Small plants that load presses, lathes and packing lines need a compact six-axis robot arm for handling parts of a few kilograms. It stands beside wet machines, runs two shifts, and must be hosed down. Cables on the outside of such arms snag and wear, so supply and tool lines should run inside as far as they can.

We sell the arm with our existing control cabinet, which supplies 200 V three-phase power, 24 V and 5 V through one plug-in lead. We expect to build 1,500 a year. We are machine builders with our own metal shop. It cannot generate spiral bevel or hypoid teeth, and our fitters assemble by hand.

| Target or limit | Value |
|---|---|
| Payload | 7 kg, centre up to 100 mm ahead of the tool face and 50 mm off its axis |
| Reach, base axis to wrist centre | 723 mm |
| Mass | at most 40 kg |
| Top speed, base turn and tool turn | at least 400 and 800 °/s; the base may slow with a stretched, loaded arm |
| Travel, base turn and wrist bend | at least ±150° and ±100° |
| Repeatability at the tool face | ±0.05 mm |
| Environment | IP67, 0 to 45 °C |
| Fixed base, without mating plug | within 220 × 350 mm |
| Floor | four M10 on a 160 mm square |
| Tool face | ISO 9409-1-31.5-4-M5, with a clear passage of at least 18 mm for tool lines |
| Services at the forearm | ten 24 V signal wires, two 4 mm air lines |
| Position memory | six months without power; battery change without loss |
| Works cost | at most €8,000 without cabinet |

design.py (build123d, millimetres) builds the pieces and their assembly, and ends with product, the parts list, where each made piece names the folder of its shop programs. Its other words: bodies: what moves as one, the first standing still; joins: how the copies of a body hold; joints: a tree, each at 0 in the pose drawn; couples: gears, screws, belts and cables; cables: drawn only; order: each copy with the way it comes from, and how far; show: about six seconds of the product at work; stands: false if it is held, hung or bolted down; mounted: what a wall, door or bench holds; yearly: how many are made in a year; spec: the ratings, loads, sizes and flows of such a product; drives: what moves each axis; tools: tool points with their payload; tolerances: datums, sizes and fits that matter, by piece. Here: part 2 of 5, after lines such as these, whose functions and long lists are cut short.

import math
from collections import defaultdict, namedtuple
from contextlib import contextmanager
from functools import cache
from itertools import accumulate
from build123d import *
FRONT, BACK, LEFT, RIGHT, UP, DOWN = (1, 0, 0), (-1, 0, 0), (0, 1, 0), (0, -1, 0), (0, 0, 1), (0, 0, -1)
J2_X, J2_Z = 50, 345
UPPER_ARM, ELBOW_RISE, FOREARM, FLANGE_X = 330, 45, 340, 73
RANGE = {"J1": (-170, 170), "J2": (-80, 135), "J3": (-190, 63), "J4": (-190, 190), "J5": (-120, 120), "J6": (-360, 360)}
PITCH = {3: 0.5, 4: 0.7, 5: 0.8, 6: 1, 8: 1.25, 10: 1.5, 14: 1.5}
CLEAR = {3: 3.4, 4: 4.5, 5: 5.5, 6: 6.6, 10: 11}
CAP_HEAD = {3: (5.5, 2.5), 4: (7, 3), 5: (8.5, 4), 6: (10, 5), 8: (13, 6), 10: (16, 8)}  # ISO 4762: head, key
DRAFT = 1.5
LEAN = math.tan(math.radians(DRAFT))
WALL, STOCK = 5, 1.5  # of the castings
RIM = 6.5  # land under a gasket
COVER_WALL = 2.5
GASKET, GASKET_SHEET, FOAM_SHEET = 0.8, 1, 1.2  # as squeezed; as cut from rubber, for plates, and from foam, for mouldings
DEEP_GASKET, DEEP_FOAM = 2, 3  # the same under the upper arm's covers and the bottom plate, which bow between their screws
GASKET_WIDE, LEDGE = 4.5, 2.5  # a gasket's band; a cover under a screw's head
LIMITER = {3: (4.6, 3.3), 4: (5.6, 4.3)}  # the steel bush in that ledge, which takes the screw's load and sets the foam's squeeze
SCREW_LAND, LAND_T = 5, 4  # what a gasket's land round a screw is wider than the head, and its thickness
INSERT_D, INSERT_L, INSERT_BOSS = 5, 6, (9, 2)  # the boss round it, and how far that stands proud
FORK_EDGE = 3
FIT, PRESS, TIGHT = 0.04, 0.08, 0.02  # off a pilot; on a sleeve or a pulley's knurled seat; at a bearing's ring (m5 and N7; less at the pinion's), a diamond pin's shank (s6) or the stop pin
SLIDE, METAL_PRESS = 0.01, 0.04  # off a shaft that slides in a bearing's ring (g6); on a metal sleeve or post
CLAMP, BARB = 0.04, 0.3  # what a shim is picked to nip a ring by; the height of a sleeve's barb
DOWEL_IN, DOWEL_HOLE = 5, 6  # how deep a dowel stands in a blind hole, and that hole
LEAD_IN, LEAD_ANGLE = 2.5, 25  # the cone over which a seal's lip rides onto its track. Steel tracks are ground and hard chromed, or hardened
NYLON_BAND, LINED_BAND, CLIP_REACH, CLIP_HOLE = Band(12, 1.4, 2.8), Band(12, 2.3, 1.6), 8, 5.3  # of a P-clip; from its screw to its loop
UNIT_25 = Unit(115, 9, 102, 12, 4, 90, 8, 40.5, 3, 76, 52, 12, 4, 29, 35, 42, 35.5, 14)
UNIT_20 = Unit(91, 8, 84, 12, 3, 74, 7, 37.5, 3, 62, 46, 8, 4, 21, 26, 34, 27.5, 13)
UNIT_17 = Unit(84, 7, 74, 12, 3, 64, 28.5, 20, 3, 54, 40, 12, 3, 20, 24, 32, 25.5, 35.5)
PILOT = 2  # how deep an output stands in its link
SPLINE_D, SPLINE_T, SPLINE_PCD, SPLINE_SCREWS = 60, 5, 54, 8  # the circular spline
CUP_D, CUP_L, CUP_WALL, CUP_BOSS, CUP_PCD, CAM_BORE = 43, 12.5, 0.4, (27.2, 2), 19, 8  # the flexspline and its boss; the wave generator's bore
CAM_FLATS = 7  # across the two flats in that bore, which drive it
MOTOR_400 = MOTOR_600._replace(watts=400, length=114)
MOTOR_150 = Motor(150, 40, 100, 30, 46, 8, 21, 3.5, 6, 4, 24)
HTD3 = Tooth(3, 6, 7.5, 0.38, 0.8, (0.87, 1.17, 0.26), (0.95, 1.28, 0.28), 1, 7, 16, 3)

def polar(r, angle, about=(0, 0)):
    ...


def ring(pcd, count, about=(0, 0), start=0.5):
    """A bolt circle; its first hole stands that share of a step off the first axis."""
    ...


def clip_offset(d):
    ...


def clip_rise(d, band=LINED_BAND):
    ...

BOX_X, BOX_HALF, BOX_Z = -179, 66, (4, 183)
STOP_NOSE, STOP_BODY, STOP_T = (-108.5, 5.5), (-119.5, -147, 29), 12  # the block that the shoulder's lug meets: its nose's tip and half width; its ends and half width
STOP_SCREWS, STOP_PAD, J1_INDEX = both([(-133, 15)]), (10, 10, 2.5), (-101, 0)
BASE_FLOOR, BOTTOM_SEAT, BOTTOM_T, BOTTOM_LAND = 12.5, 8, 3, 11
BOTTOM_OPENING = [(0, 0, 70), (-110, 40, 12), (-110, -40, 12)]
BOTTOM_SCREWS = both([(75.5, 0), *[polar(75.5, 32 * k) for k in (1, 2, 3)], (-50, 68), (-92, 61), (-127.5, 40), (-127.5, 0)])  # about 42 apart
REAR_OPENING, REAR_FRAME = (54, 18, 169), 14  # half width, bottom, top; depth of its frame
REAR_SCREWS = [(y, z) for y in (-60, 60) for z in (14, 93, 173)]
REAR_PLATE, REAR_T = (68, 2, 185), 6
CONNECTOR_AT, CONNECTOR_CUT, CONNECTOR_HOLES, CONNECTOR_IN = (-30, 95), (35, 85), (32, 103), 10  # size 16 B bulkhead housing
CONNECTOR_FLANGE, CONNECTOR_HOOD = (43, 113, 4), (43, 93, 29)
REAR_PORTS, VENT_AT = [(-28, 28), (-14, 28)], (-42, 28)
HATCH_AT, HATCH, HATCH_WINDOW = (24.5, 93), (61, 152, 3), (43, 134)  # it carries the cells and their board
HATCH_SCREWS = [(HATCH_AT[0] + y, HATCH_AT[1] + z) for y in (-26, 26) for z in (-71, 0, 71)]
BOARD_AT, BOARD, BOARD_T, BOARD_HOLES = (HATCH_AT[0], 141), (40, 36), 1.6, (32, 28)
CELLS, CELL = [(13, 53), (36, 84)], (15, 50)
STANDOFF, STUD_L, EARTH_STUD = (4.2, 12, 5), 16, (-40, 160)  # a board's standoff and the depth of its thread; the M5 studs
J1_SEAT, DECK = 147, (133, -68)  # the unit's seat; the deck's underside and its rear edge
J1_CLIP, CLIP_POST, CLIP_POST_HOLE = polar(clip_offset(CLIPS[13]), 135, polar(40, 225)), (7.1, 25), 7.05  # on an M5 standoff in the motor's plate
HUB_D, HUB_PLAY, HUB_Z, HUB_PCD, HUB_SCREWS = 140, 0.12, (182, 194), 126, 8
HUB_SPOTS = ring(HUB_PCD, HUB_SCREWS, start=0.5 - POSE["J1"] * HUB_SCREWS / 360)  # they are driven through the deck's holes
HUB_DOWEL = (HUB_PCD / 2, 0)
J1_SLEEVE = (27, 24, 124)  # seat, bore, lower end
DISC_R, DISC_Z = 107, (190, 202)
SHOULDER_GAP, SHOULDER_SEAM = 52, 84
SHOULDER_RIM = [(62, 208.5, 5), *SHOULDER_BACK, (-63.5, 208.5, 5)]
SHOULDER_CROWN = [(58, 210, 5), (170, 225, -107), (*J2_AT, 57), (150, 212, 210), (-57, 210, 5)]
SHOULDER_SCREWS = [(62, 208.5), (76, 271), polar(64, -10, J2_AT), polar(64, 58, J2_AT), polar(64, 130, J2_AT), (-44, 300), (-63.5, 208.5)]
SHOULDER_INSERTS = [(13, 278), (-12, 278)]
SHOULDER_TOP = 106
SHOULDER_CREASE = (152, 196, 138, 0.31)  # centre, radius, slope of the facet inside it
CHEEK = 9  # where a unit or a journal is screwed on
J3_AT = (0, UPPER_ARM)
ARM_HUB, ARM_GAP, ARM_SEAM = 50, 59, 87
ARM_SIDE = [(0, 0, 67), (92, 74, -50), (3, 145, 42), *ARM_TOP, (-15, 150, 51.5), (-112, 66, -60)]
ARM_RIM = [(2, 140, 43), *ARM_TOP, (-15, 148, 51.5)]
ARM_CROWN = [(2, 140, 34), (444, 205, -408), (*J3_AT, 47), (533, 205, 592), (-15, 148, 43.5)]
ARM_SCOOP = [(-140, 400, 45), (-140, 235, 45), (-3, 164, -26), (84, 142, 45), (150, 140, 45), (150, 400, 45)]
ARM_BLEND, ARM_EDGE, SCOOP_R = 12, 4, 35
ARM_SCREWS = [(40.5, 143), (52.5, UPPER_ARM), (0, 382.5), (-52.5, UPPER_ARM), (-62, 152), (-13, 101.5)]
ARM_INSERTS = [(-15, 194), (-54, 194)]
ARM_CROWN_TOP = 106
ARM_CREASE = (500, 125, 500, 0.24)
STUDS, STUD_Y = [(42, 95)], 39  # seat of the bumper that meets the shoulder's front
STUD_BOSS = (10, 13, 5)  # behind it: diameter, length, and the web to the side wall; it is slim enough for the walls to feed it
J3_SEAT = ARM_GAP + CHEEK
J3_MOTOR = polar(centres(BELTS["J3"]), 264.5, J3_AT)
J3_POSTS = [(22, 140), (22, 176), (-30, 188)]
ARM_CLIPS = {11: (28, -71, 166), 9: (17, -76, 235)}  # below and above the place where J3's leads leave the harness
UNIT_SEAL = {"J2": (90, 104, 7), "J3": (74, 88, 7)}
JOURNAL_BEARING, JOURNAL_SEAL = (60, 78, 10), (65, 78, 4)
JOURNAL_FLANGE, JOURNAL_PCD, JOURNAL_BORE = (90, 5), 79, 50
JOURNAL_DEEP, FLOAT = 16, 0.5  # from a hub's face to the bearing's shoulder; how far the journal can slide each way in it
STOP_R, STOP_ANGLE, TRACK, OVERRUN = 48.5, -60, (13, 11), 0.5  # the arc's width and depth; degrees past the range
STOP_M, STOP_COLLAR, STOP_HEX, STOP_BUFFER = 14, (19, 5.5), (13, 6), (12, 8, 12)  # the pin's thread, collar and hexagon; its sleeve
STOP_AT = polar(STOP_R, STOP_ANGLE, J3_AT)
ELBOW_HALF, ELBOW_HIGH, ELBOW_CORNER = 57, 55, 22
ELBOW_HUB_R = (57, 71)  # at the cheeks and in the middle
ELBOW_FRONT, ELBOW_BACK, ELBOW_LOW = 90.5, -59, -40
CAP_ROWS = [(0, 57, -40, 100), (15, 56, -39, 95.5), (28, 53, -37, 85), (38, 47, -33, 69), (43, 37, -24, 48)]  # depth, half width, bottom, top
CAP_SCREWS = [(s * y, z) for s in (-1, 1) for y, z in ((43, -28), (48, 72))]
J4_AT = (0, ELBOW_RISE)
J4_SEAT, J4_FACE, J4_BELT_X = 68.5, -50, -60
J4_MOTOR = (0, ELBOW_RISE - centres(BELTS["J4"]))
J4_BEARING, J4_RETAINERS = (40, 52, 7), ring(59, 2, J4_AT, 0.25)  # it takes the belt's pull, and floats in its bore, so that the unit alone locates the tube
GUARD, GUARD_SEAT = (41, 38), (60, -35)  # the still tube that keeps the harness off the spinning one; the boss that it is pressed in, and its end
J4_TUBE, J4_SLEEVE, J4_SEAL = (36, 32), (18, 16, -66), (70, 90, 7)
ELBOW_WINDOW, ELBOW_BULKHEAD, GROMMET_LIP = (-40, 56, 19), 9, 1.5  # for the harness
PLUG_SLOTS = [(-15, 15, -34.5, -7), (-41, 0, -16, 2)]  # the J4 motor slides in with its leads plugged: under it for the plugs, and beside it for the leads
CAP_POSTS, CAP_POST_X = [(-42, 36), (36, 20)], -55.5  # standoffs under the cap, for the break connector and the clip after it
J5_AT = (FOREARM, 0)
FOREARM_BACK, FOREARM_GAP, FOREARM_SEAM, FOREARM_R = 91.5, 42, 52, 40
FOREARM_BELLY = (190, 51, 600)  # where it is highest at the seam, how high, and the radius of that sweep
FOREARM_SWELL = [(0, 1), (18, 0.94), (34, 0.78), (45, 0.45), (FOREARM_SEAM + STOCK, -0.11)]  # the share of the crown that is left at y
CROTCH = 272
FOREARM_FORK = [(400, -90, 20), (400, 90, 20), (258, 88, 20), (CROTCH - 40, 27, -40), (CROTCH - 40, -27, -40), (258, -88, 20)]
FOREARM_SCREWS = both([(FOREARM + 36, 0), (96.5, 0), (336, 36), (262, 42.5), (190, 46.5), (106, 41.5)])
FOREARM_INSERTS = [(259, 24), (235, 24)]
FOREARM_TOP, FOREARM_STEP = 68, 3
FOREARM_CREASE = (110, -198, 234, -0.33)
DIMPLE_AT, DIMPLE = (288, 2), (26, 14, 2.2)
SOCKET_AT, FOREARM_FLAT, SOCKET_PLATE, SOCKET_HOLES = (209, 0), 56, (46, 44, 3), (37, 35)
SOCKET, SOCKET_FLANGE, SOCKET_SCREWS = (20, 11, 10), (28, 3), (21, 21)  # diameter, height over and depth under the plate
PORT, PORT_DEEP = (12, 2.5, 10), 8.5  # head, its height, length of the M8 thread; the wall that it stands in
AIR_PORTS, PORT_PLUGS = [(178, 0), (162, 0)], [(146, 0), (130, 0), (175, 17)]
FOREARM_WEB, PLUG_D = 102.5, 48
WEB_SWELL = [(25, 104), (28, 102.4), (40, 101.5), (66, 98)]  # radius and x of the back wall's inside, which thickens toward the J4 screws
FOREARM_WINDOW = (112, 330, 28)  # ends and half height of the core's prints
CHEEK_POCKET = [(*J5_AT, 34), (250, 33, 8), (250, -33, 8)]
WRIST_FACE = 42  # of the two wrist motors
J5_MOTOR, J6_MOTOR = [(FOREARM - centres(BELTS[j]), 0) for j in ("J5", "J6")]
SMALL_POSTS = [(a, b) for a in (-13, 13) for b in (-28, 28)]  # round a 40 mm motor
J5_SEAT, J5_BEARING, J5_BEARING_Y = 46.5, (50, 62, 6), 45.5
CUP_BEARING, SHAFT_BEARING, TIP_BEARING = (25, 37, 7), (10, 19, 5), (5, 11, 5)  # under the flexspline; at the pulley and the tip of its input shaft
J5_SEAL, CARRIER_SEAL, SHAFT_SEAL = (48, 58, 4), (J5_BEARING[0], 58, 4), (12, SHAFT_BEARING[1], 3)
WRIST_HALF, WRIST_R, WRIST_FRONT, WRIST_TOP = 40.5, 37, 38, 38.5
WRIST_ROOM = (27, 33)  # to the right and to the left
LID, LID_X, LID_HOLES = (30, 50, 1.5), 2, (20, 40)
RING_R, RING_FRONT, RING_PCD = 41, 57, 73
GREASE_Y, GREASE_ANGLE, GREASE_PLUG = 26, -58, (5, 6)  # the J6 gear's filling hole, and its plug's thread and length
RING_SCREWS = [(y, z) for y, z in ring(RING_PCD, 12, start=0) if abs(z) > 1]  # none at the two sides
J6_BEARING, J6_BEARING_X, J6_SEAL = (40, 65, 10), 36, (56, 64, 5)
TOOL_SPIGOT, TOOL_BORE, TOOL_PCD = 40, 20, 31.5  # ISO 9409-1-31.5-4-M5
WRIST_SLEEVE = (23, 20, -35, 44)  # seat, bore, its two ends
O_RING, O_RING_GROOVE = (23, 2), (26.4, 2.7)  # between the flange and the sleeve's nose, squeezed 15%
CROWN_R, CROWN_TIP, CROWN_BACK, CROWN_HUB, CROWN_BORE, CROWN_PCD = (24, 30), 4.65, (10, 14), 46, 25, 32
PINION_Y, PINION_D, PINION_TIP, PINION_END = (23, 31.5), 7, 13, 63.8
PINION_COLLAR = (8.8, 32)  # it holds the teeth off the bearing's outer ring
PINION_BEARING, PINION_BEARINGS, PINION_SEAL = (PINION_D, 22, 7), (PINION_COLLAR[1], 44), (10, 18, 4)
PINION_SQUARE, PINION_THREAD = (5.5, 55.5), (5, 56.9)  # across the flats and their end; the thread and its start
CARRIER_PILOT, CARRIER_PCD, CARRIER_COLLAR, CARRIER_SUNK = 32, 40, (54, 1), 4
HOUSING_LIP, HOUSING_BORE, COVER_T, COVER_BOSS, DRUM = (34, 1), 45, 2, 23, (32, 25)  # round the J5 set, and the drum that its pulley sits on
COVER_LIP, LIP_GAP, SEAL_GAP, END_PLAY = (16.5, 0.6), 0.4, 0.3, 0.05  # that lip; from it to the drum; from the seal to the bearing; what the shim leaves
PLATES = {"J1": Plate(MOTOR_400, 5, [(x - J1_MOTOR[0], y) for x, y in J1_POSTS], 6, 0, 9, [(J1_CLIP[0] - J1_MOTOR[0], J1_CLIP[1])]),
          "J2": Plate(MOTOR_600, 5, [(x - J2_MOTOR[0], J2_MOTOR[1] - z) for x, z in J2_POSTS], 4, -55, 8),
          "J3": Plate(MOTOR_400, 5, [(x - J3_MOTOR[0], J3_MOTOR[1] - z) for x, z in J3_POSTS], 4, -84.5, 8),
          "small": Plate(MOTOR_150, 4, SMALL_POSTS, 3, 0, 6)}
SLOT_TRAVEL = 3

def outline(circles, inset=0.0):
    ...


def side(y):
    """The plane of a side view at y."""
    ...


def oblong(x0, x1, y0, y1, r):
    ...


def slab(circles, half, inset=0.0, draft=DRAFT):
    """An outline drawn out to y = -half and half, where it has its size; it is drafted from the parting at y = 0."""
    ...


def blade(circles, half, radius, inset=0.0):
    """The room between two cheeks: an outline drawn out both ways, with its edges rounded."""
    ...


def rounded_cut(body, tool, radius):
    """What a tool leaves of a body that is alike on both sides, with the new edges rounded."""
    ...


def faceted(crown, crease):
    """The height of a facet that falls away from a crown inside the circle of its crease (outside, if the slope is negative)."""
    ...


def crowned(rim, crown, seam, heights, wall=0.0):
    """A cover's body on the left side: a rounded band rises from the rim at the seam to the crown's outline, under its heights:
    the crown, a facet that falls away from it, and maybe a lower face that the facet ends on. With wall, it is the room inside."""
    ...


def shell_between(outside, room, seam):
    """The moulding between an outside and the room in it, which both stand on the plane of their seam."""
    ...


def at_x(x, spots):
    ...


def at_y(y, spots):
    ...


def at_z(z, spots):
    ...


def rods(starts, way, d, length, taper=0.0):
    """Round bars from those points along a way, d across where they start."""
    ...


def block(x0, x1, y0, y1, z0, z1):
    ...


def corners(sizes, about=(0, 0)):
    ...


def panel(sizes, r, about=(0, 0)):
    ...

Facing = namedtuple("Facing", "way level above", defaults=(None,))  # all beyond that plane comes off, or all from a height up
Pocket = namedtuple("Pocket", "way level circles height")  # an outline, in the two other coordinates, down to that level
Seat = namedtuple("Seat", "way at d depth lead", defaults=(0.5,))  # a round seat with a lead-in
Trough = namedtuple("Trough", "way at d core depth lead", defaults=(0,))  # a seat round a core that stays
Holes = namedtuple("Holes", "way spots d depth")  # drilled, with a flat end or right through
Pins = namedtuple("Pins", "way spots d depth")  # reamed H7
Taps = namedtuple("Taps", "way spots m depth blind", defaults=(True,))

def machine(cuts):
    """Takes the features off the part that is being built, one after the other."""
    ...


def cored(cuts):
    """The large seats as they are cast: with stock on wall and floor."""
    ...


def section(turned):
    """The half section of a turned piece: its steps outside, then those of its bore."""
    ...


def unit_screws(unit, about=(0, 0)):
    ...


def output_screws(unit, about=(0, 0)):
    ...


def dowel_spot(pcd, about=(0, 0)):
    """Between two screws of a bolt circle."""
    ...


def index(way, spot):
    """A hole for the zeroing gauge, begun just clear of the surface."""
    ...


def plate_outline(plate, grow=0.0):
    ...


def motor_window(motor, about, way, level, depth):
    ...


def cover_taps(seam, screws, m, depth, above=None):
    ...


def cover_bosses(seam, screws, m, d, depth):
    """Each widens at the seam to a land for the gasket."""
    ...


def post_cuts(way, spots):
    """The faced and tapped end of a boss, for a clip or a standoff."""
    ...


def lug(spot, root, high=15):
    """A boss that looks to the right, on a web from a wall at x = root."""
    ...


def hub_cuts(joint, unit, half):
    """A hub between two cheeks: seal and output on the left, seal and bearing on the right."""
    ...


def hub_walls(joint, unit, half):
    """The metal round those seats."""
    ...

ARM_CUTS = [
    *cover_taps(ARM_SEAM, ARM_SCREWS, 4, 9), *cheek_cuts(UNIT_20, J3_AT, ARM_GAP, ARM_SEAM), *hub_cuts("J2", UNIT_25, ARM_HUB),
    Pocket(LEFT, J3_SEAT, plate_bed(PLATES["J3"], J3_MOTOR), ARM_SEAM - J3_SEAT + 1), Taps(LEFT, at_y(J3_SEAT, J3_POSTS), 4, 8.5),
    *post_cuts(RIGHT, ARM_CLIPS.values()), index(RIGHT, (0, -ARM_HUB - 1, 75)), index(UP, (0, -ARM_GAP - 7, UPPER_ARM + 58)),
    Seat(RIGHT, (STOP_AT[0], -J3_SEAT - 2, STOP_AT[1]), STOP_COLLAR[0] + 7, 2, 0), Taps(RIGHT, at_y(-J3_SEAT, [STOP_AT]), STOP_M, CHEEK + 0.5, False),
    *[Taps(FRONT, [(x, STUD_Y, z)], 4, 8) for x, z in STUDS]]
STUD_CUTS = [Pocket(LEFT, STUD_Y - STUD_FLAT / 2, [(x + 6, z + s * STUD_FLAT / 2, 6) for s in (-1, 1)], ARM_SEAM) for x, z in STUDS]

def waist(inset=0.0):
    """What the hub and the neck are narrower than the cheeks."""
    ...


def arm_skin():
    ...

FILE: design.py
@cache
def arm_core():
    pad = J3_SEAT + STOCK
    with BuildPart() as bulkhead:
        add(block(-80, 80, pad - 8, pad, 90, 199))
        add(motor_window(MOTOR_400, J3_MOTOR, LEFT, pad + 1, 12), mode=Mode.SUBTRACT)
        add(rods(at_y(pad - 14, J3_POSTS), LEFT, 11, 8))
    with BuildPart() as core:
        add(slab(ARM_SIDE, ARM_SEAM + 16, RIM + 16 * LEAN))
        add(waist(WALL), mode=Mode.SUBTRACT)
        add(blade(ARM_SCOOP, ARM_GAP, SCOOP_R, -WALL), mode=Mode.SUBTRACT)
        add(bulkhead.part, mode=Mode.SUBTRACT)
        add(rods(at_y(ARM_GAP, [J3_AT]), LEFT, 112, CHEEK + STOCK) + rods(at_y(-ARM_GAP, [J3_AT]), RIGHT, JOURNAL_FLANGE[0] + 6, CHEEK + STOCK), mode=Mode.SUBTRACT)
        add(cover_bosses(ARM_SEAM, ARM_SCREWS, 4, 10, ARM_SEAM - ARM_GAP - 2), mode=Mode.SUBTRACT)
        add(rods(at_y(-ARM_GAP, [STOP_AT]), RIGHT, 2 * STOP_M + 2, CHEEK + STOCK), mode=Mode.SUBTRACT)
        add(hub_walls("J2", UNIT_25, ARM_HUB), mode=Mode.SUBTRACT)
        for x, z in STUDS:
            extrude(Plane.YZ.offset(x) * outline([(STUD_Y, z, STUD_BOSS[0] / 2), (ARM_HUB - 2, z, STUD_BOSS[2] / 2)]), amount=STUD_BOSS[1], dir=BACK, mode=Mode.SUBTRACT)
        add(lug(ARM_CLIPS[11], 42), mode=Mode.SUBTRACT)
        add(rods([Vector(ARM_CLIPS[9]) + Vector(RIGHT) * STOCK], LEFT, 12, 16), mode=Mode.SUBTRACT)
        add(cored(c for c in ARM_CUTS if isinstance(c, Seat) and abs(c.at[1]) < ARM_SEAM))
        add([r for way, d in ((LEFT, UNIT_SEAL["J2"][1]), (RIGHT, JOURNAL_BEARING[1])) for r in rods([(0, way[1] * ARM_HUB, 0)], way, d - 2 * STOCK, 20)])
        add(rods([(0, 10, 0)], LEFT, UNIT_25.out_pcd - 16, 30))
    return core.part


def make_upper_arm():
    with BuildPart() as arm:
        add(arm_skin())
        add(arm_core(), mode=Mode.SUBTRACT)
        machine(STUD_CUTS + ARM_CUTS)
    return arm.part


J4_POSTS = [(J4_MOTOR[0] + b, J4_MOTOR[1] + a) for a, b in SMALL_POSTS]
J4_SEAL_X = ELBOW_FRONT - J4_SEAL[2]
# The angles in the elbow of the round ends of the stop pin's track
TRACK_ENDS = [end + STOP_ANGLE + s * (OVERRUN - math.degrees((TRACK[0] - STOP_BUFFER[0]) / 2 / STOP_R)) for end, s in zip(RANGE["J3"], (-1, 1))]
J4_BORE, RETAINER_X = J4_BEARING[1] + SLIDE, J4_FACE - FLOAT
ELBOW_CUTS = [
    *hub_cuts("J3", UNIT_20, ELBOW_HALF),
    Facing(FRONT, ELBOW_FRONT), Seat(FRONT, (ELBOW_FRONT, *J4_AT), *J4_SEAL[1:]), Seat(FRONT, (J4_SEAL_X, *J4_AT), UNIT_17.od + 2, J4_SEAL_X - J4_SEAT, 0), Seat(FRONT, (J4_SEAT, *J4_AT), UNIT_17.body, 10),
    Taps(FRONT, at_x(J4_SEAT, unit_screws(UNIT_17, J4_AT)), 3, 7, False), Pins(FRONT, at_x(J4_SEAT, dowel_spot(UNIT_17.pcd, J4_AT)), UNIT_17.m, DOWEL_HOLE),
    index(RIGHT, (0, -ELBOW_HALF - 1, 63)), index(DOWN, (ELBOW_FRONT - 4, 0, ELBOW_RISE - ELBOW_HIGH - 1)),
    Facing(BACK, ELBOW_BACK), Taps(BACK, at_x(ELBOW_BACK, CAP_SCREWS), 4, 8), Pocket(BACK, J4_FACE, panel((74, 48), 8, J4_MOTOR), 11), Taps(BACK, at_x(J4_FACE, J4_POSTS), 3, ELBOW_BULKHEAD, False),
    Seat(BACK, (J4_FACE - STOCK, *J4_AT), J4_BORE, GUARD_SEAT[1] - J4_FACE + 2 * STOCK), Seat(BACK, (J4_FACE - STOCK, *ELBOW_WINDOW[:2]), ELBOW_WINDOW[2], ELBOW_BULKHEAD + 2 * STOCK, 0),
    *[Seat(BACK, p, 12, STOCK - FLOAT, 0) for p in at_x(J4_FACE - STOCK, J4_RETAINERS)], Taps(BACK, at_x(RETAINER_X, J4_RETAINERS), 3, 8.5), *post_cuts(BACK, at_x(CAP_POST_X, CAP_POSTS))]


def elbow_section(low, high, half=ELBOW_HALF):
    """Across the elbow: top and bottom fall away from the middle, the corners are round."""
    r, x = ELBOW_CORNER, half - ELBOW_CORNER
    return [(x, low + r + 1.5, r), (x, high - r - 1.5, r), (0, high - r - 4, r + 4), (-x, high - r - 1.5, r), (-x, low + r + 1.5, r), (0, low + r + 4, r + 4)]


ELBOW_REAR = elbow_section(ELBOW_LOW, ELBOW_RISE + ELBOW_HIGH)
ELBOW_NOSE = elbow_section(ELBOW_RISE - ELBOW_HIGH, ELBOW_RISE + ELBOW_HIGH)


def elbow_shape(past, inset=0.0):
    with BuildPart() as elbow:
        extrude(Plane.YZ * outline(ELBOW_NOSE, inset), amount=ELBOW_FRONT + past)
        extrude(Plane.YZ * outline(ELBOW_REAR, inset), amount=ELBOW_BACK - past)
        with BuildSketch():
            with BuildLine():
                rim = [(-ELBOW_HUB_R[0] + 0.6 * inset, s * (ELBOW_HALF - inset)) for s in (1, -1)]
                ThreePointArc(rim[0], (inset - ELBOW_HUB_R[1], 0), rim[1])
                Polyline(rim[1], (0, rim[1][1]), (0, rim[0][1]), rim[0])
            make_face()
        revolve(axis=Axis.Y)
    return elbow.part


@cache
def elbow_body():
    with BuildPart() as elbow:
        add(elbow_shape(5))
        add(slab(oblong(ELBOW_BACK - 1, ELBOW_FRONT + 1, -90, 130, 5), ELBOW_HALF + 1), mode=Mode.INTERSECT)
        extrude(stop_track(TRACK[0] - 2 * STOCK), amount=TRACK[1] - STOCK, dir=LEFT, taper=2 * DRAFT, mode=Mode.SUBTRACT)
    return elbow.part


@cache
def elbow_core():
    with BuildPart() as bulkhead:
        add(block(J4_FACE - STOCK, J4_FACE + ELBOW_BULKHEAD, -60, 60, -60, 110))
        add(rods([(J4_FACE, *J4_AT)], FRONT, GUARD_SEAT[0], GUARD_SEAT[1] - J4_FACE) + rods(at_x(CAP_POST_X - STOCK, CAP_POSTS), FRONT, 11, 8))
        add(motor_window(MOTOR_150, J4_MOTOR, BACK, J4_FACE - 3, 22), mode=Mode.SUBTRACT)
        for slot in PLUG_SLOTS:
            extrude(Plane.YZ.offset(J4_FACE - 3) * outline(oblong(*slot, 2)), amount=16, mode=Mode.SUBTRACT)
        add([r for s in (1, -1) for r in rods([(J4_FACE - 3, s * ELBOW_WINDOW[0], ELBOW_WINDOW[1])], FRONT, ELBOW_WINDOW[2] - s * 2 * STOCK, 16)], mode=Mode.SUBTRACT)
        extrude(Plane.YZ.offset(J4_FACE - 3) * outline(oblong(-30, 30, 77, 91, 6)), amount=16, mode=Mode.SUBTRACT)
    with BuildPart() as core:
        add(elbow_shape(20, WALL))
        add([bulkhead.part, block(J4_SEAT - 7, J4_SEAT + STOCK, -60, 60, -20, 110), block(J4_SEAL_X - 2, ELBOW_FRONT + 30, -60, 60, -20, 110)], mode=Mode.SUBTRACT)
        add(rods(at_x(ELBOW_BACK - 30, CAP_SCREWS), FRONT, 11, 44), mode=Mode.SUBTRACT)
        for y, z in CAP_SCREWS:
            extrude(Plane.YZ.offset(ELBOW_BACK - 30) * outline([(k * y, z, (CAP_HEAD[4][0] + SCREW_LAND) / 2) for k in (1, 1.2)]), amount=30 + LAND_T, dir=FRONT, mode=Mode.SUBTRACT)
        add(hub_walls("J3", UNIT_20, ELBOW_HALF), mode=Mode.SUBTRACT)
        extrude(stop_track(TRACK[0] + 6), amount=TRACK[1] + 3, dir=LEFT, mode=Mode.SUBTRACT)
        add(cored(ELBOW_CUTS) + rods([(ELBOW_FRONT, *J4_AT)], FRONT, J4_SEAL[1] - 2 * STOCK, 20))
        add([r for way, d in ((LEFT, UNIT_SEAL["J3"][1]), (RIGHT, JOURNAL_BEARING[1])) for r in rods([(0, way[1] * ELBOW_HALF, 0)], way, d - 2 * STOCK, 20)])
        add(rods([(0, 25, 0)], LEFT, UNIT_20.out_pcd - 16, 25))
    return core.part


def stop_track(wide):
    with BuildSketch(side(-ELBOW_HALF)) as track:
        SlotArc(Edge.make_circle(STOP_R, start_angle=TRACK_ENDS[0], end_angle=TRACK_ENDS[1]), wide)
    return track.sketch.face()


def make_elbow():
    with BuildPart() as elbow:
        add(elbow_body())
        add(elbow_core(), mode=Mode.SUBTRACT)
        machine(ELBOW_CUTS)
        extrude(stop_track(TRACK[0]), amount=TRACK[1], dir=LEFT, mode=Mode.SUBTRACT)
    return elbow.part


J4_OUTPUT, J4_HUB_FACE = J4_SEAT + UNIT_17.output, FOREARM_BACK + PILOT
WRIST_MOTORS = ((RIGHT, J5_MOTOR), (LEFT, J6_MOTOR))

FOREARM_CUTS = [
    *cover_taps(FOREARM_SEAM, FOREARM_SCREWS, 3, 6),
    Seat(RIGHT, (FOREARM, -FOREARM_SEAM, 0), SPLINE_D + 1, FOREARM_SEAM - J5_SEAT, 0), Seat(RIGHT, (FOREARM, -J5_SEAT, 0), J5_SEAL[0], 7),
    Taps(RIGHT, at_y(-J5_SEAT, ring(SPLINE_PCD, SPLINE_SCREWS, J5_AT)), 3, J5_SEAT - FOREARM_GAP, False), Pins(RIGHT, at_y(-J5_SEAT, ring(SPLINE_PCD, 2, J5_AT, 0)), 3, 3.5),
    Seat(LEFT, (FOREARM, FOREARM_SEAM, 0), J5_BEARING[1] - TIGHT, FOREARM_SEAM - J5_BEARING_Y), Seat(LEFT, (FOREARM, J5_BEARING_Y, 0), CARRIER_SEAL[1], 6, 0),
    *[c for way, (x, z) in WRIST_MOTORS for c in (Pocket(way, way[1] * WRIST_FACE, panel((48, 72), 8, (x, z)), 15), Taps(way, at_y(way[1] * WRIST_FACE, [(x + a, z + b) for a, b in SMALL_POSTS]), 3, 6, False))],
    Facing(BACK, FOREARM_BACK), Seat(BACK, (FOREARM_BACK, 0, 0), UNIT_17.out_d, PILOT), Seat(BACK, (J4_HUB_FACE, 0, 0), J4_SLEEVE[0], 12), Holes(BACK, at_x(J4_HUB_FACE, output_screws(UNIT_17)), CLEAR[3], 12),
    Pins(BACK, at_x(J4_HUB_FACE, dowel_spot(UNIT_17.out_pcd)), UNIT_17.out_m, 12), index(DOWN, (FOREARM_BACK + 3.5, 0, -56)), index(DOWN, (FOREARM + 6, -FOREARM_GAP - 6, -FOREARM_R - 1)),
    Seat(FRONT, (CROTCH, 0, 0), PLUG_D, 8),
    Facing(UP, FOREARM_FLAT), Seat(UP, (*SOCKET_AT, FOREARM_FLAT), 26, 12), Taps(UP, at_z(FOREARM_FLAT, corners(SOCKET_HOLES, SOCKET_AT)), 3, 5.2), Taps(UP, at_z(FOREARM_FLAT, AIR_PORTS + PORT_PLUGS), 8, PORT_DEEP, False)]
WEB_PAD = 54  # for the heads of the J4 screws, faced from both sides


def forearm_side(back, corner=6, swell=0.0, inset=0.0):
    x, high, r = FOREARM_BELLY
    upper = [(x, high - r, r + 8.5 * swell - inset), (back + corner, 46 - corner - 0.7 * inset, corner + 8.5 * swell)]
    return [(*J5_AT, FOREARM_R + 2.2 * swell - inset), *upper, *[(x, -z, r) for x, z, r in upper[::-1]]]


def forearm_shape(rows, inset=0.0):
    with BuildPart() as forearm:
        loft([side(-y) * outline(forearm_side(FOREARM_BACK - 20, 12, swell), inset) for y, swell in rows])
        mirror(about=Plane.XZ)
    return forearm.part


@cache
def forearm_body():
    with BuildPart() as forearm:
        add(forearm_shape(FOREARM_SWELL))
        add(slab(oblong(FOREARM_BACK - 1, 420, -90, 90, 5), FOREARM_SEAM + 3), mode=Mode.INTERSECT)
    return forearm.part


@cache
def forearm_skin():
    return rounded_cut(forearm_body(), blade(FOREARM_FORK, FOREARM_GAP, 10), FORK_EDGE)


@cache
def forearm_core():
    with BuildPart() as core:
        add(forearm_shape([(0, 0.95), (18, 0.88), (34, 0.64), (45, 0.22), (FOREARM_SEAM + 4, -0.35)], WALL))
        add(block(FOREARM_BACK + RIM, CROTCH - WALL + 0.5, -70, 70, -70, 70), mode=Mode.INTERSECT)
        add(blade(FOREARM_FORK, FOREARM_GAP, 10, -WALL), mode=Mode.SUBTRACT)
        for way in (LEFT, RIGHT):
            extrude(side(way[1] * (J5_SEAT + STOCK)) * outline(CHEEK_POCKET), amount=9, dir=way)
        add(rods(at_y(FOREARM_GAP, [J5_AT]), LEFT, J5_BEARING[1] + 9, FOREARM_SEAM + STOCK - FOREARM_GAP), mode=Mode.SUBTRACT)
        add(block(FOREARM_BACK, SOCKET_AT[0] + 25, -24, 24, FOREARM_FLAT - PORT_DEEP, 70), mode=Mode.SUBTRACT)
        with BuildSketch():
            Polygon((FOREARM_BACK, 0), (FOREARM_WEB + STOCK, 0), *[(x, r) for r, x in WEB_SWELL], (FOREARM_BACK, WEB_SWELL[-1][0]), align=None)
        revolve(axis=Axis.X, mode=Mode.SUBTRACT)
        add(cover_bosses(FOREARM_SEAM, FOREARM_SCREWS, 3, 9, 11), mode=Mode.SUBTRACT)
        for way, (x, z) in WRIST_MOTORS:
            near, far = sorted(way[1] * y for y in (WRIST_FACE - 6, WRIST_FACE + STOCK))
            add([block(x - 20, x + 20, near, far, low, low + 40) for low in (-63, 23)], mode=Mode.SUBTRACT)
        back, front, half = FOREARM_WINDOW
        for way in (LEFT, RIGHT):
            extrude(side(way[1] * (FOREARM_SEAM + 3)) * outline(oblong(back, front, -half, half, 10)), amount=16, dir=way)
        add(cored(c for c in FOREARM_CUTS if c.way != UP))
        add(rods([(FOREARM_WEB + 5, 0, 0)], BACK, J4_SLEEVE[0] - 2 * STOCK, 20) + rods([(J4_HUB_FACE - STOCK, 0, 0)], BACK, UNIT_17.out_d - 2 * STOCK, 20))
    return core.part


def make_forearm():
    with BuildPart() as forearm:
        add(forearm_skin())
        add(forearm_core(), mode=Mode.SUBTRACT)
        machine(FOREARM_CUTS)
        add(rods([(FOREARM_WEB, 0, 0)], FRONT, WEB_PAD + 2, 3), mode=Mode.SUBTRACT)
    return forearm.part


CUP_BEARING_Y, TIP_Y = WRIST_HALF - CUP_BEARING[2], WRIST_HALF + 1 - TIP_BEARING[2]  # the tip's bearing stands 1 proud, and centres the flexspline
NOSE_Y, J5_SEAL_Y = CUP_BEARING_Y - HOUSING_LIP[1], WRIST_HALF - J5_SEAL[2]
GREASE_TAP = Taps(*at_y(0, [polar(1, GREASE_ANGLE)]), at_y(GREASE_Y, [polar(WRIST_R + 2, GREASE_ANGLE)]), GREASE_PLUG[0], 10.5, False)
WRIST_CUTS = [
    Facing(RIGHT, -WRIST_HALF), Trough(RIGHT, (0, -WRIST_HALF, 0), J5_SEAL[1], CUP_BEARING[0] - SLIDE, J5_SEAL[2], 0.5), Trough(RIGHT, (0, -J5_SEAL_Y, 0), J5_SEAL[0] + 2, CUP_BEARING[0] - SLIDE, J5_SEAL_Y - NOSE_Y + 0.5),
    Seat(RIGHT, (0, -WRIST_HALF, 0), TIP_BEARING[1] - TIGHT / 2, WRIST_HALF - TIP_Y, 0.3), Holes(RIGHT, [(0, -TIP_Y, 0)], TIP_BEARING[1] - 3, 1),
    Taps(RIGHT, at_y(-WRIST_HALF, ring(CUP_PCD, 6)), 3, 7), Pins(RIGHT, at_y(-WRIST_HALF, ring(CUP_PCD, 2, start=0)), 3, DOWEL_HOLE), index(DOWN, (6, 4 - WRIST_HALF, -WRIST_R - 1)),
    Facing(LEFT, WRIST_HALF), Seat(LEFT, (0, WRIST_HALF, 0), CARRIER_PILOT, 11), Taps(LEFT, at_y(WRIST_HALF, ring(CARRIER_PCD, 4)), 3, WRIST_HALF - WRIST_ROOM[1], False),
    Facing(FRONT, WRIST_FRONT), Seat(FRONT, (WRIST_FRONT, 0, 0), J6_BEARING[1], WRIST_FRONT - J6_BEARING_X), Taps(FRONT, at_x(WRIST_FRONT, RING_SCREWS), 3, 7),
    Seat(FRONT, (J6_BEARING_X, 0, 0), 2 * CROWN_R[1] + 1, J6_BEARING_X - CROWN_TIP + 1, 0),
    Seat(FRONT, (WRIST_SLEEVE[2] + 9, 0, 0), WRIST_SLEEVE[0], 9, 0), Seat(BACK, (-WRIST_R - 2, 0, 0), TOOL_BORE, 6, 0), GREASE_TAP,
    *[c for way in (UP, DOWN) for c in (Pocket(way, way[2] * WRIST_TOP, panel((LID[0] + 8, LID[1] + 12), 7, (LID_X, 0)), 5), Holes(way, [(LID_X, 0, way[2] * WRIST_TOP)], 12, 10), Taps(way, at_z(way[2] * WRIST_TOP, corners(LID_HOLES, (LID_X, 0))), 3, 4.5))]]


@cache
def wrist_body():
    with BuildPart() as wrist:
        with BuildSketch():
            Polygon((6, 0), (WRIST_FRONT + 4, 0), (WRIST_FRONT + 4, RING_R), (WRIST_FRONT - 10, RING_R), (6, WRIST_R - 4), align=None)
        revolve(axis=Axis.X)
        add(slab(oblong(-60, WRIST_FRONT + 1, -60, 60, 5), RING_R + 3), mode=Mode.INTERSECT)
        extrude(side(0) * Face(Wire.make_circle(WRIST_R + 1)), amount=WRIST_HALF + STOCK, taper=DRAFT, both=True)
        add(slab(panel((LID[0], 2 * WRIST_TOP + 2), 2, (LID_X, 0)), LID[1] / 2))
        with BuildSketch():
            near, far, mouth, floor = CUP_BEARING[0] / 2 + STOCK, J5_SEAL[0] / 2, -WRIST_HALF - 2 * STOCK, -NOSE_Y - STOCK
            Polygon((near, mouth), (far + 2, mouth), (far - 1, floor), (near + 1, floor), align=None)
        revolve(axis=Axis.Y, mode=Mode.SUBTRACT)
    return wrist.part


@cache
def wrist_core():
    with BuildPart() as core:
        extrude(side(WRIST_ROOM[1]) * Face(Wire.make_circle(WRIST_R - WALL - 1)), amount=sum(WRIST_ROOM))
        fillet(core.edges().filter_by(GeomType.CIRCLE), 4)
        add(cored(c for c in WRIST_CUTS if c.way != RIGHT))
        add(rods([(WRIST_FRONT, 0, 0)], FRONT, J6_BEARING[1] - 2 * STOCK, 22) + rods([(0, WRIST_HALF, 0)], LEFT, CARRIER_PILOT - 2 * STOCK, 18) + rods([(WRIST_SLEEVE[2] + 5, 0, 0)], BACK, TOOL_BORE - 2 * STOCK, 26))
    return core.part


def make_wrist_body():
    with BuildPart() as wrist:
        add(wrist_body())
        add(wrist_core(), mode=Mode.SUBTRACT)
        machine(WRIST_CUTS)
    return wrist.part


# ---- Moulded covers and their gaskets

def shoulder_crown(x, z):
    up = (z - DISC_Z[1]) / (J2_Z - DISC_Z[1])
    return SHOULDER_TOP - 4.5 * up ** 2 - (x - 42 * up ** 2) ** 2 / (240 + 380 * max(up, 0))


def arm_crown(x, z):
    return ARM_CROWN_TOP - x ** 2 / 560 - (z - 240) ** 2 / 3200


def forearm_crown(x, z):
    return FOREARM_TOP - (x - 290) ** 2 / 5000 - z ** 2 / 700


def forearm_swelling(x, z):
    return forearm_crown(x, z) + FOREARM_STEP


Cover = namedtuple("Cover", "rim crown seam heights screws m inserts gap", defaults=(GASKET,))
COVERS = {
    "shoulder": Cover(SHOULDER_RIM, SHOULDER_CROWN, SHOULDER_SEAM + GASKET, (shoulder_crown, faceted(shoulder_crown, SHOULDER_CREASE)), SHOULDER_SCREWS, 4, SHOULDER_INSERTS),
    "upper arm": Cover(ARM_RIM, ARM_CROWN, ARM_SEAM + DEEP_GASKET, (arm_crown, faceted(arm_crown, ARM_CREASE)), ARM_SCREWS, 4, ARM_INSERTS, DEEP_GASKET),
    "forearm": Cover(forearm_side(FOREARM_BACK + 0.5), forearm_side(FOREARM_BACK + 20, inset=8), FOREARM_SEAM + GASKET,
                     (forearm_swelling, faceted(forearm_swelling, FOREARM_CREASE), forearm_crown), FOREARM_SCREWS, 3, FOREARM_INSERTS)}


def insert_tops(cover):
    return [(x, min(cover.heights[0](x, z), max(h(x, z) for h in cover.heights[1:])) + INSERT_BOSS[1], z) for x, z in cover.inserts]


def outward(rim, screws):
    """A place at each screw, with its x toward the rim."""
    edge = outline(rim).outer_wire()
    return [Plane(Vector(spot), edge.distance_to_with_closest_points(spot)[1] - Vector(spot), UP).location for spot in screws]


def notches(rim, screws, width):
    """A slot from each screw out through the rim."""
    return [at * outline([(0, 0, width / 2), (12, 0, width / 2 + 1.5)]) for at in outward(rim, screws)]


def dimple(grow=0.0):
    long, high, deep = DIMPLE
    with BuildPart() as dish:
        extrude(side(FOREARM_TOP - deep - grow) * outline(panel((long - 4 + grow, high - 4 + grow), (high - 4.1 + grow) / 2, DIMPLE_AT)), amount=deep + grow + 1, dir=LEFT, taper=-40)
    return dish.part


@cache
def cover_outside(link):
    cover = COVERS[link]
    with BuildPart() as outside:
        add(crowned(*cover[:4]))
        extrude([side(cover.seam + LEDGE) * s for s in notches(cover.rim, cover.screws, CAP_HEAD[cover.m][0] + 1)], amount=25, dir=LEFT, taper=-DRAFT, mode=Mode.SUBTRACT)
        add(rods(at_y(cover.seam - 1, cover.screws), LEFT, LIMITER[cover.m][0], LEDGE + 2), mode=Mode.SUBTRACT)
        add(rods(insert_tops(cover), RIGHT, INSERT_BOSS[0], INSERT_L, -2 * DRAFT))
        add(rods([(x, y - INSERT_L, z) for x, y, z in insert_tops(cover)], LEFT, INSERT_D, INSERT_L + 3), mode=Mode.SUBTRACT)
        if link == "forearm":
            add(dimple(), mode=Mode.SUBTRACT)
    return outside.part


@cache
def cover_room(link):
    cover = COVERS[link]
    with BuildPart() as room:
        add(crowned(*cover[:4], COVER_WALL))
        extrude([side(cover.seam - 1) * s for s in notches(cover.rim, cover.screws, CAP_HEAD[cover.m][0] + SCREW_LAND)], amount=25, dir=LEFT, taper=-DRAFT, mode=Mode.SUBTRACT)
        add(rods([(x, y - INSERT_L - 1.5, z) for x, y, z in insert_tops(cover)], LEFT, INSERT_D + 4, INSERT_L + 3, -DRAFT), mode=Mode.SUBTRACT)
        if link == "forearm":
            add(dimple(COVER_WALL), mode=Mode.SUBTRACT)
    return room.part


@cache
def make_left_cover(link):
    with BuildPart() as cover:
        add(shell_between(cover_outside(link), cover_room(link), side(COVERS[link].seam)))
    return cover.part


def make_right_cover(link):
    with BuildPart() as cover:
        mirror(make_left_cover(link), about=Plane.XZ)
    return cover.part


CAP_SEAM = ELBOW_BACK - GASKET


def cap_shape(wall=0.0):
    with BuildPart() as cap:
        loft([Plane.YZ.offset(CAP_SEAM - depth + share * wall) * outline(elbow_section(low + inset, high - inset, half - inset))
              for (depth, half, low, high), share in zip(CAP_ROWS, (0, 0.2, 0.5, 0.8, 1)) for inset in [wall * (1 - 0.6 * share ** 2)]])
    return cap.part


@cache
def cap_outside():
    with BuildPart() as outside:
        add(cap_shape())
        extrude([Plane.YZ.offset(CAP_SEAM - LEDGE) * s for s in notches(ELBOW_REAR, CAP_SCREWS, CAP_HEAD[4][0] + 1)], amount=45, dir=BACK, taper=-DRAFT, mode=Mode.SUBTRACT)
        add(rods(at_x(CAP_SEAM + 1, CAP_SCREWS), BACK, LIMITER[4][0], LEDGE + 2), mode=Mode.SUBTRACT)
    return outside.part


@cache
def cap_room():
    with BuildPart() as room:
        add(cap_shape(COVER_WALL))
        extrude([Plane.YZ.offset(CAP_SEAM + 1) * s for s in notches(ELBOW_REAR, CAP_SCREWS, CAP_HEAD[4][0] + SCREW_LAND)], amount=45, dir=BACK, taper=-DRAFT, mode=Mode.SUBTRACT)
    return room.part


def make_elbow_cap():
    with BuildPart() as cap:
        add(shell_between(cap_outside(), cap_room(), Plane.YZ.offset(CAP_SEAM)))
    return cap.part


REAR_OUTLINE = oblong(-REAR_PLATE[0], REAR_PLATE[0], *REAR_PLATE[1:], 6)
BOTTOM_OUTLINE = [(x, y, r + BOTTOM_LAND) for x, y, r in BOTTOM_OPENING]
SOCKET_OUTLINE = panel(SOCKET_PLATE[:2], 4)
HATCH_OUTLINE, HATCH_OPENING = panel(HATCH[:2], 4, HATCH_AT), panel(HATCH_WINDOW, 3, HATCH_AT)
Gasket = namedtuple("Gasket", "rim opening screws m gap", defaults=(GASKET,))
GASKETS = {
    **{link: Gasket(c.rim, [(x, y, r - GASKET_WIDE) for x, y, r in c.rim], c.screws, c.m, c.gap) for link, c in COVERS.items()},
    "cap": Gasket(ELBOW_REAR, [(x, y, r - GASKET_WIDE) for x, y, r in ELBOW_REAR], CAP_SCREWS, 4),
    "rear": Gasket(oblong(-BOX_HALF, BOX_HALF, *BOX_Z, 5), oblong(-REAR_OPENING[0], REAR_OPENING[0], *REAR_OPENING[1:], 12), REAR_SCREWS, 4),
    "hatch": Gasket(HATCH_OUTLINE, HATCH_OPENING, HATCH_SCREWS, 3),
    "bottom": Gasket(BOTTOM_OUTLINE, BOTTOM_OPENING, BOTTOM_SCREWS, 4, DEEP_GASKET),
    "connector": Gasket(panel(CONNECTOR_FLANGE[:2], 4), panel(CONNECTOR_CUT, 2), corners(CONNECTOR_HOLES), 4),
    "socket": Gasket(SOCKET_OUTLINE, panel((27, 27), 2), corners(SOCKET_HOLES), 3),
    "lid": Gasket(panel(LID[:2], 4), panel((14, 14), 6), corners(LID_HOLES), 3)}
FOAM_GASKETS = (*COVERS, "cap", "bottom")  # under mouldings they widen to a land round each limiter


def make_gasket(name):
    """As it is cut: thicker than its gap, which begins at z = 0."""
    gasket, foam = GASKETS[name], name in FOAM_GASKETS
    thick = {GASKET: FOAM_SHEET, DEEP_GASKET: DEEP_FOAM}[gasket.gap] if foam else GASKET_SHEET
    with BuildPart() as sheet:
        with BuildSketch(Plane.XY.offset((gasket.gap - thick) / 2)):
            add(outline(gasket.rim))
            add(outline(gasket.opening), mode=Mode.SUBTRACT)
            if foam and name != "bottom":
                add(notches(gasket.rim, gasket.screws, CAP_HEAD[gasket.m][0] + SCREW_LAND))
                add(outline(gasket.rim), mode=Mode.INTERSECT)
            with Locations(gasket.screws):
                Circle((LIMITER[gasket.m][0] if foam else gasket.m) / 2 + 0.1, mode=Mode.SUBTRACT)
        extrude(amount=thick)
    return sheet.part


# ---- Plates, cut by laser

def flat(circles, thick, holes, windows=()):
    """A plate with holes, given as (spots, diameter), and other openings."""
    with BuildPart() as plate:
        with BuildSketch():
            add(outline(circles))
            for spots, d in holes:
                with Locations(spots):
                    Circle(d / 2, mode=Mode.SUBTRACT)
            for window in windows:
                add(outline(window), mode=Mode.SUBTRACT)
        extrude(amount=thick)
    return plate.part


def make_motor_plate(name):
    plate = PLATES[name]
    slots = [[(*polar(s * SLOT_TRAVEL / 2, plate.angle, post), CLEAR[plate.m] / 2) for s in (1, -1)] for post in plate.posts]
    return flat(plate_outline(plate), plate.thick, [([(0, 0)], plate.motor.pilot + 0.2), (ring(plate.motor.pcd, 4), plate.motor.m), *[([p], CLIP_POST_HOLE) for p in plate.standoffs]], slots)


CELL_CLIPS = [(y + s * clip_offset(CELL[0]), z) for (y, z), s in zip(CELLS, (1, -1))]
CELL_RISE = HATCH[2] + clip_rise(CELL[0], NYLON_BAND)
REAR_TAPS, REAR_SEATS = [(corners(CONNECTOR_HOLES, CONNECTOR_AT), 4), ([*REAR_PORTS, VENT_AT], 8), (HATCH_SCREWS, 3)], [([EARTH_STUD], 5)]
HATCH_SEATS, BOTTOM_SEATS = [(corners(BOARD_HOLES, BOARD_AT), STANDOFF[0]), (CELL_CLIPS, 5)], [(BOTTOM_SCREWS, LIMITER[4][0])]


def make_rear_plate():
    return flat(REAR_OUTLINE, REAR_T, [(REAR_SCREWS, CLEAR[4]), *REAR_SEATS, *REAR_TAPS], [panel(CONNECTOR_CUT, 2, CONNECTOR_AT), HATCH_OPENING])


def make_battery_hatch():
    return flat(HATCH_OUTLINE, HATCH[2], [(HATCH_SCREWS, CLEAR[3]), *HATCH_SEATS])


def make_stop_block():
    (tip, nose), (front, back, half) = STOP_NOSE, STOP_BODY
    left = [(tip - 1, nose - 1, 1), (front + 1, nose + 1, -1), (front - 5, half - 5, 5), (back + 5, half - 5, 5)]
    return flat(left + [(x, -y, r) for x, y, r in left[::-1]], STOP_T, [(STOP_SCREWS, CLEAR[10])])


def make_bottom_plate():
    return flat(BOTTOM_OUTLINE, BOTTOM_T, BOTTOM_SEATS)


def make_socket_plate():
    return flat(SOCKET_OUTLINE, SOCKET_PLATE[2], [(corners(SOCKET_HOLES), CLEAR[3]), ([(0, 0)], SOCKET[0] + 0.5), (corners(SOCKET_SCREWS), 3)])


def make_wrist_lid():
    return flat(panel(LID[:2], 4), LID[2], [(corners(LID_HOLES), CLEAR[3])])


def make_battery_board():
    return flat(panel(BOARD, 2), BOARD_T, [(corners(BOARD_HOLES), 3.2)])


# ---- Turned pieces, about z: the steps (diameter, from, to) outside and in the bore, and the holes that follow

def turned(steps, cuts=()):
    with BuildPart() as piece:
        revolve(section(steps), Axis.Z)
        machine(cuts)
    return piece.part


HUB_T, HUB_WEB = HUB_Z[1] - HUB_Z[0], J1_SEAT + UNIT_25.output - HUB_Z[0]
HUB = ([(HUB_D - HUB_PLAY, 0, HUB_T, LEAD_IN, None)], [(UNIT_25.body + 3, 0, HUB_WEB - PILOT), (UNIT_25.out_d, HUB_WEB - PILOT, HUB_WEB), (J1_SLEEVE[0], HUB_WEB, HUB_T)])
HUB_CUTS = [Holes(UP, at_z(HUB_T, output_screws(UNIT_25)), CLEAR[4], HUB_T - HUB_WEB + 1), Holes(UP, at_z(HUB_T, HUB_SPOTS), CLEAR[5], HUB_T + 1),
            Pins(UP, at_z(HUB_T, dowel_spot(UNIT_25.out_pcd)), UNIT_25.out_m, HUB_T - HUB_WEB + 1.5), Pins(UP, at_z(HUB_T, [HUB_DOWEL]), 4, DOWEL_HOLE + 2)]


def make_swivel_hub():
    return turned(HUB, HUB_CUTS)


J4_HUB = ([(J4_SEAL[0], J4_SEAL_X - 1, FOREARM_BACK - 0.5, 2, None), (UNIT_17.out_d - FIT, FOREARM_BACK - 0.5, J4_HUB_FACE)],
          [(UNIT_17.body + 1, J4_SEAL_X - 1, J4_OUTPUT - PILOT), (UNIT_17.out_d, J4_OUTPUT - PILOT, J4_OUTPUT), (UNIT_17.bore, J4_OUTPUT, J4_HUB_FACE)])
J4_HUB_CUTS = [Holes(UP, at_z(J4_HUB_FACE, output_screws(UNIT_17)), CLEAR[3], J4_HUB_FACE - J4_OUTPUT + 1), Pins(UP, at_z(J4_HUB_FACE, dowel_spot(UNIT_17.out_pcd)), UNIT_17.out_m, J4_HUB_FACE - J4_OUTPUT + 1.5)]


def make_j4_hub():
    return turned(J4_HUB, J4_HUB_CUTS)


# It floats in its bearing, so that the unit alone locates the hub; two threads in its flange jack it out, and a notch clears J3's stop pin
JOURNAL_END, JOURNAL_STEP = -CHEEK - 2 - JOURNAL_DEEP - FLOAT, -CHEEK - 2 - JOURNAL_DEEP + JOURNAL_BEARING[2] + FLOAT
JOURNAL = ([(JOURNAL_BEARING[0] - SLIDE, JOURNAL_END, JOURNAL_STEP), (JOURNAL_SEAL[0] - FIT, JOURNAL_STEP, 0, 1.6, None), (JOURNAL_FLANGE[0], 0, JOURNAL_FLANGE[1])],
           [(JOURNAL_BORE, JOURNAL_END, JOURNAL_FLANGE[1], LEAD_IN, LEAD_IN)])
JOURNAL_CUTS = [Holes(UP, at_z(JOURNAL_FLANGE[1], ring(JOURNAL_PCD, 6)), CLEAR[4], JOURNAL_FLANGE[1] + 1), Taps(UP, at_z(JOURNAL_FLANGE[1], ring(JOURNAL_PCD, 2, start=0)), 4, JOURNAL_FLANGE[1], False),
                Seat(UP, (*polar(STOP_R, STOP_ANGLE), JOURNAL_FLANGE[1]), STOP_COLLAR[0] + 1, JOURNAL_FLANGE[1] + 0.5, 0)]


def make_journal():
    return turned(JOURNAL, JOURNAL_CUTS)


def barbed_sleeve(seat_d, bore, length, pressed):
    """A stock tube, turned down to be pressed through a web that ends at z = 0. Its barb snaps out beyond."""
    return [(seat_d + 1, -length, -pressed), (seat_d + PRESS, -pressed, 0), (seat_d + 2 * BARB, 0, 1.5)], [(bore, -length, 1.5)]


FLANGE_BACK = J6_BEARING_X + 2
SLEEVE_END, SLEEVE_NOSE = WRIST_SLEEVE[2] - WRIST_SLEEVE[3], WRIST_SLEEVE[2] - FLANGE_BACK + 0.5
SLEEVES = {"J1": barbed_sleeve(*J1_SLEEVE[:2], HUB_Z[1] - J1_SLEEVE[2], HUB_T - HUB_WEB),
           # The second is of metal, so that the harness can't bend it onto the input that spins round it
           "J4": ([(J4_SLEEVE[0] + 1, J4_SLEEVE[2] - FOREARM_WEB, J4_HUB_FACE - FOREARM_WEB), (J4_SLEEVE[0] + METAL_PRESS, J4_HUB_FACE - FOREARM_WEB, 0)], [(J4_SLEEVE[1], J4_SLEEVE[2] - FOREARM_WEB, 0)]),
           # The third is shut in between the wrist's back and the flange. Its seat seals the gear case, and is of the wrist's own metal to stay tight in the cold
           "J6": ([(O_RING[0], SLEEVE_END, SLEEVE_NOSE), (WRIST_SLEEVE[0] + 1, SLEEVE_NOSE, -9), (WRIST_SLEEVE[0] + METAL_PRESS, -9, 0)], [(WRIST_SLEEVE[1], SLEEVE_END, 0)])}


def make_sleeve(joint):
    return turned(SLEEVES[joint])

UNITS = {"J1": UNIT_25, "J2": UNIT_25, "J3": UNIT_20, "J4": UNIT_17}
TUBE_END, TUBE_SHOULDER, TUBE_WEB, RIM_3M = J4_BELT_X - (J4_SEAT - UNIT_17.end), J4_BELT_X - J4_FACE - J4_BEARING[2], 5, HTD3.face / 2
TUBE = ([(J4_TUBE[0], TUBE_END - 4, TUBE_SHOULDER - 3), (J4_BEARING[0] + 3, TUBE_SHOULDER - 3, TUBE_SHOULDER), (J4_BEARING[0] + TIGHT, TUBE_SHOULDER, TUBE_SHOULDER + J4_BEARING[2] + 1),
         (J4_BEARING[0] - 1, TUBE_SHOULDER + J4_BEARING[2] + 1, -RIM_3M), (J4_TUBE[0] + PRESS, -RIM_3M, RIM_3M)],
        [(UNIT_17.in_d, TUBE_END - 4, TUBE_END), (UNIT_17.bore, TUBE_END, TUBE_END + TUBE_WEB), (J4_TUBE[1], TUBE_END + TUBE_WEB, RIM_3M)])
TUBE_CUTS = [Holes(DOWN, at_z(TUBE_END, ring(UNIT_17.in_pcd, 6)), CLEAR[3], TUBE_WEB + 1)]


def make_input_tube():
    return turned(TUBE, TUBE_CUTS)


# The unit's housing pushes the guard home, a little short of the floating bearing
GUARD_FOOT, GUARD_END = J4_FACE + J4_BEARING[2] + FLOAT, J4_SEAT - UNIT_17.below
TUBE_GUARD = ([(J4_BORE + PRESS, GUARD_FOOT, GUARD_SEAT[1] + 1, LEAD_IN, None), (GUARD[0], GUARD_SEAT[1] + 1, GUARD_END)],
              [(J4_BEARING[1] - 6, GUARD_FOOT, GUARD_SEAT[1] - 3), (GUARD[1], GUARD_SEAT[1] - 3, GUARD_END)])


def make_tube_guard():
    return turned(TUBE_GUARD)


# z = 0 is the face under its collar
STOP_RELIEF, STOP_TOP = 1.5 * PITCH[STOP_M], STOP_COLLAR[1] + STOP_HEX[1]
STOP_PIN = ([(STOP_BUFFER[1], -CHEEK - STOP_BUFFER[2], -CHEEK), (STOP_M, -CHEEK, -STOP_RELIEF), (STOP_M - STOP_RELIEF, -STOP_RELIEF, 0), (STOP_COLLAR[0], 0, STOP_TOP)], [])


def make_stop_pin():
    with BuildPart() as pin:
        add(turned(STOP_PIN))
        with BuildSketch(Plane.XY.offset(STOP_COLLAR[1])):
            Circle(STOP_COLLAR[0])
            RegularPolygon(STOP_HEX[0] / 2, 6, major_radius=False, mode=Mode.SUBTRACT)
        extrude(amount=STOP_HEX[1], mode=Mode.SUBTRACT)
    return pin.part


# The pieces of the J5 gear: z counts to the right from the wrist's middle
CUP_END = WRIST_HALF + CUP_L
SPLINE_Y, COVER_Y, SHAFT_SEAL_Y = CUP_END - SPLINE_T, CUP_END + COVER_T, CUP_END + 0.5
SHAFT_BEARING_Y = SHAFT_SEAL_Y + SHAFT_SEAL[2] + SEAL_GAP
SHAFT_SHOULDER, DRUM_Y = SHAFT_BEARING_Y + SHAFT_BEARING[2], COVER_Y + 0.5
TIP_SHOULDER, BOSS_END = WRIST_HALF + CUP_BOSS[1], SHAFT_SHOULDER + COVER_LIP[1]
J5_HOUSING = ([(J5_SEAL[0] - FIT, NOSE_Y, J5_SEAT, LEAD_IN, None), (SPLINE_D, J5_SEAT, SPLINE_Y)],
              [(HOUSING_LIP[0], NOSE_Y, CUP_BEARING_Y), (CUP_BEARING[1] - TIGHT, CUP_BEARING_Y, WRIST_HALF + 0.5), (HOUSING_BORE, WRIST_HALF + 0.5, SPLINE_Y)])
J5_COVER = ([(SPLINE_D, CUP_END, COVER_Y), (COVER_BOSS, COVER_Y, BOSS_END)],
            [(SHAFT_BEARING[1] - TIGHT / 2, CUP_END, SHAFT_SHOULDER, 1.2, None), (COVER_LIP[0], SHAFT_SHOULDER, BOSS_END, 0, 0)])
J5_SHAFT = ([(TIP_BEARING[0] - SLIDE, TIP_Y, TIP_SHOULDER), (CAM_FLATS - 0.2, TIP_SHOULDER, SPLINE_Y), (CAM_BORE + TIGHT, SPLINE_Y, SHAFT_SEAL_Y),
             (SHAFT_BEARING[0] + TIGHT / 2, SHAFT_SEAL_Y, DRUM_Y), (DRUM[0] + PRESS, DRUM_Y, SHAFT_SHOULDER + 2)], [])
J5_SHAFT_CUTS = [Trough(DOWN, (0, 0, DRUM_Y), DRUM[1], SHAFT_BEARING[0] + TIGHT / 2, SHAFT_SHOULDER - DRUM_Y), Trough(DOWN, (0, 0, SHAFT_SHOULDER), DRUM[1], SHAFT_BEARING[0] + 2, COVER_LIP[1] + LIP_GAP)]


def spline_cuts(way, face, thick):
    """The holes that run through cover, circular spline and housing."""
    return [Holes(way, at_z(face, ring(SPLINE_PCD, SPLINE_SCREWS)), CLEAR[3], thick + 1), Pins(way, at_z(face, ring(SPLINE_PCD, 2, start=0)), 3, thick + 1.5)]


J5_HOUSING_CUTS = spline_cuts(UP, SPLINE_Y, SPLINE_Y - J5_SEAT)
J5_COVER_CUTS = [Seat(DOWN, (0, 0, CUP_END), HOUSING_BORE, SHAFT_SEAL_Y - CUP_END, 0), *spline_cuts(DOWN, CUP_END, COVER_T)]


def make_j5_housing():
    return turned(J5_HOUSING, J5_HOUSING_CUTS)


def make_j5_cover():
    return turned(J5_COVER, J5_COVER_CUTS)


def make_j5_shaft():
    with BuildPart() as shaft:
        add(turned(J5_SHAFT, J5_SHAFT_CUTS))
        with BuildSketch(Plane.XY.offset(SPLINE_Y)):
            Circle(CAM_BORE)
            Rectangle(CAM_FLATS - FIT / 2, 3 * CAM_BORE, mode=Mode.SUBTRACT)
        extrude(amount=SHAFT_SEAL_Y - SPLINE_Y, mode=Mode.SUBTRACT)
    return shaft.part


PINION_SHOULDER = PINION_BEARINGS[1] + PINION_BEARING[2]
# Collar and shaft are thinner than the root of the teeth, so that the hob runs out over them
PINION = ([(PINION_TIP, *PINION_Y), (PINION_COLLAR[0], PINION_Y[1], PINION_BEARINGS[0], 0, 0), (PINION_D + TIGHT / 4, PINION_BEARINGS[0], PINION_SQUARE[1]),
           (PINION_THREAD[0] - 1.2, PINION_SQUARE[1], PINION_THREAD[1]), (*PINION_THREAD, PINION_END)], [])
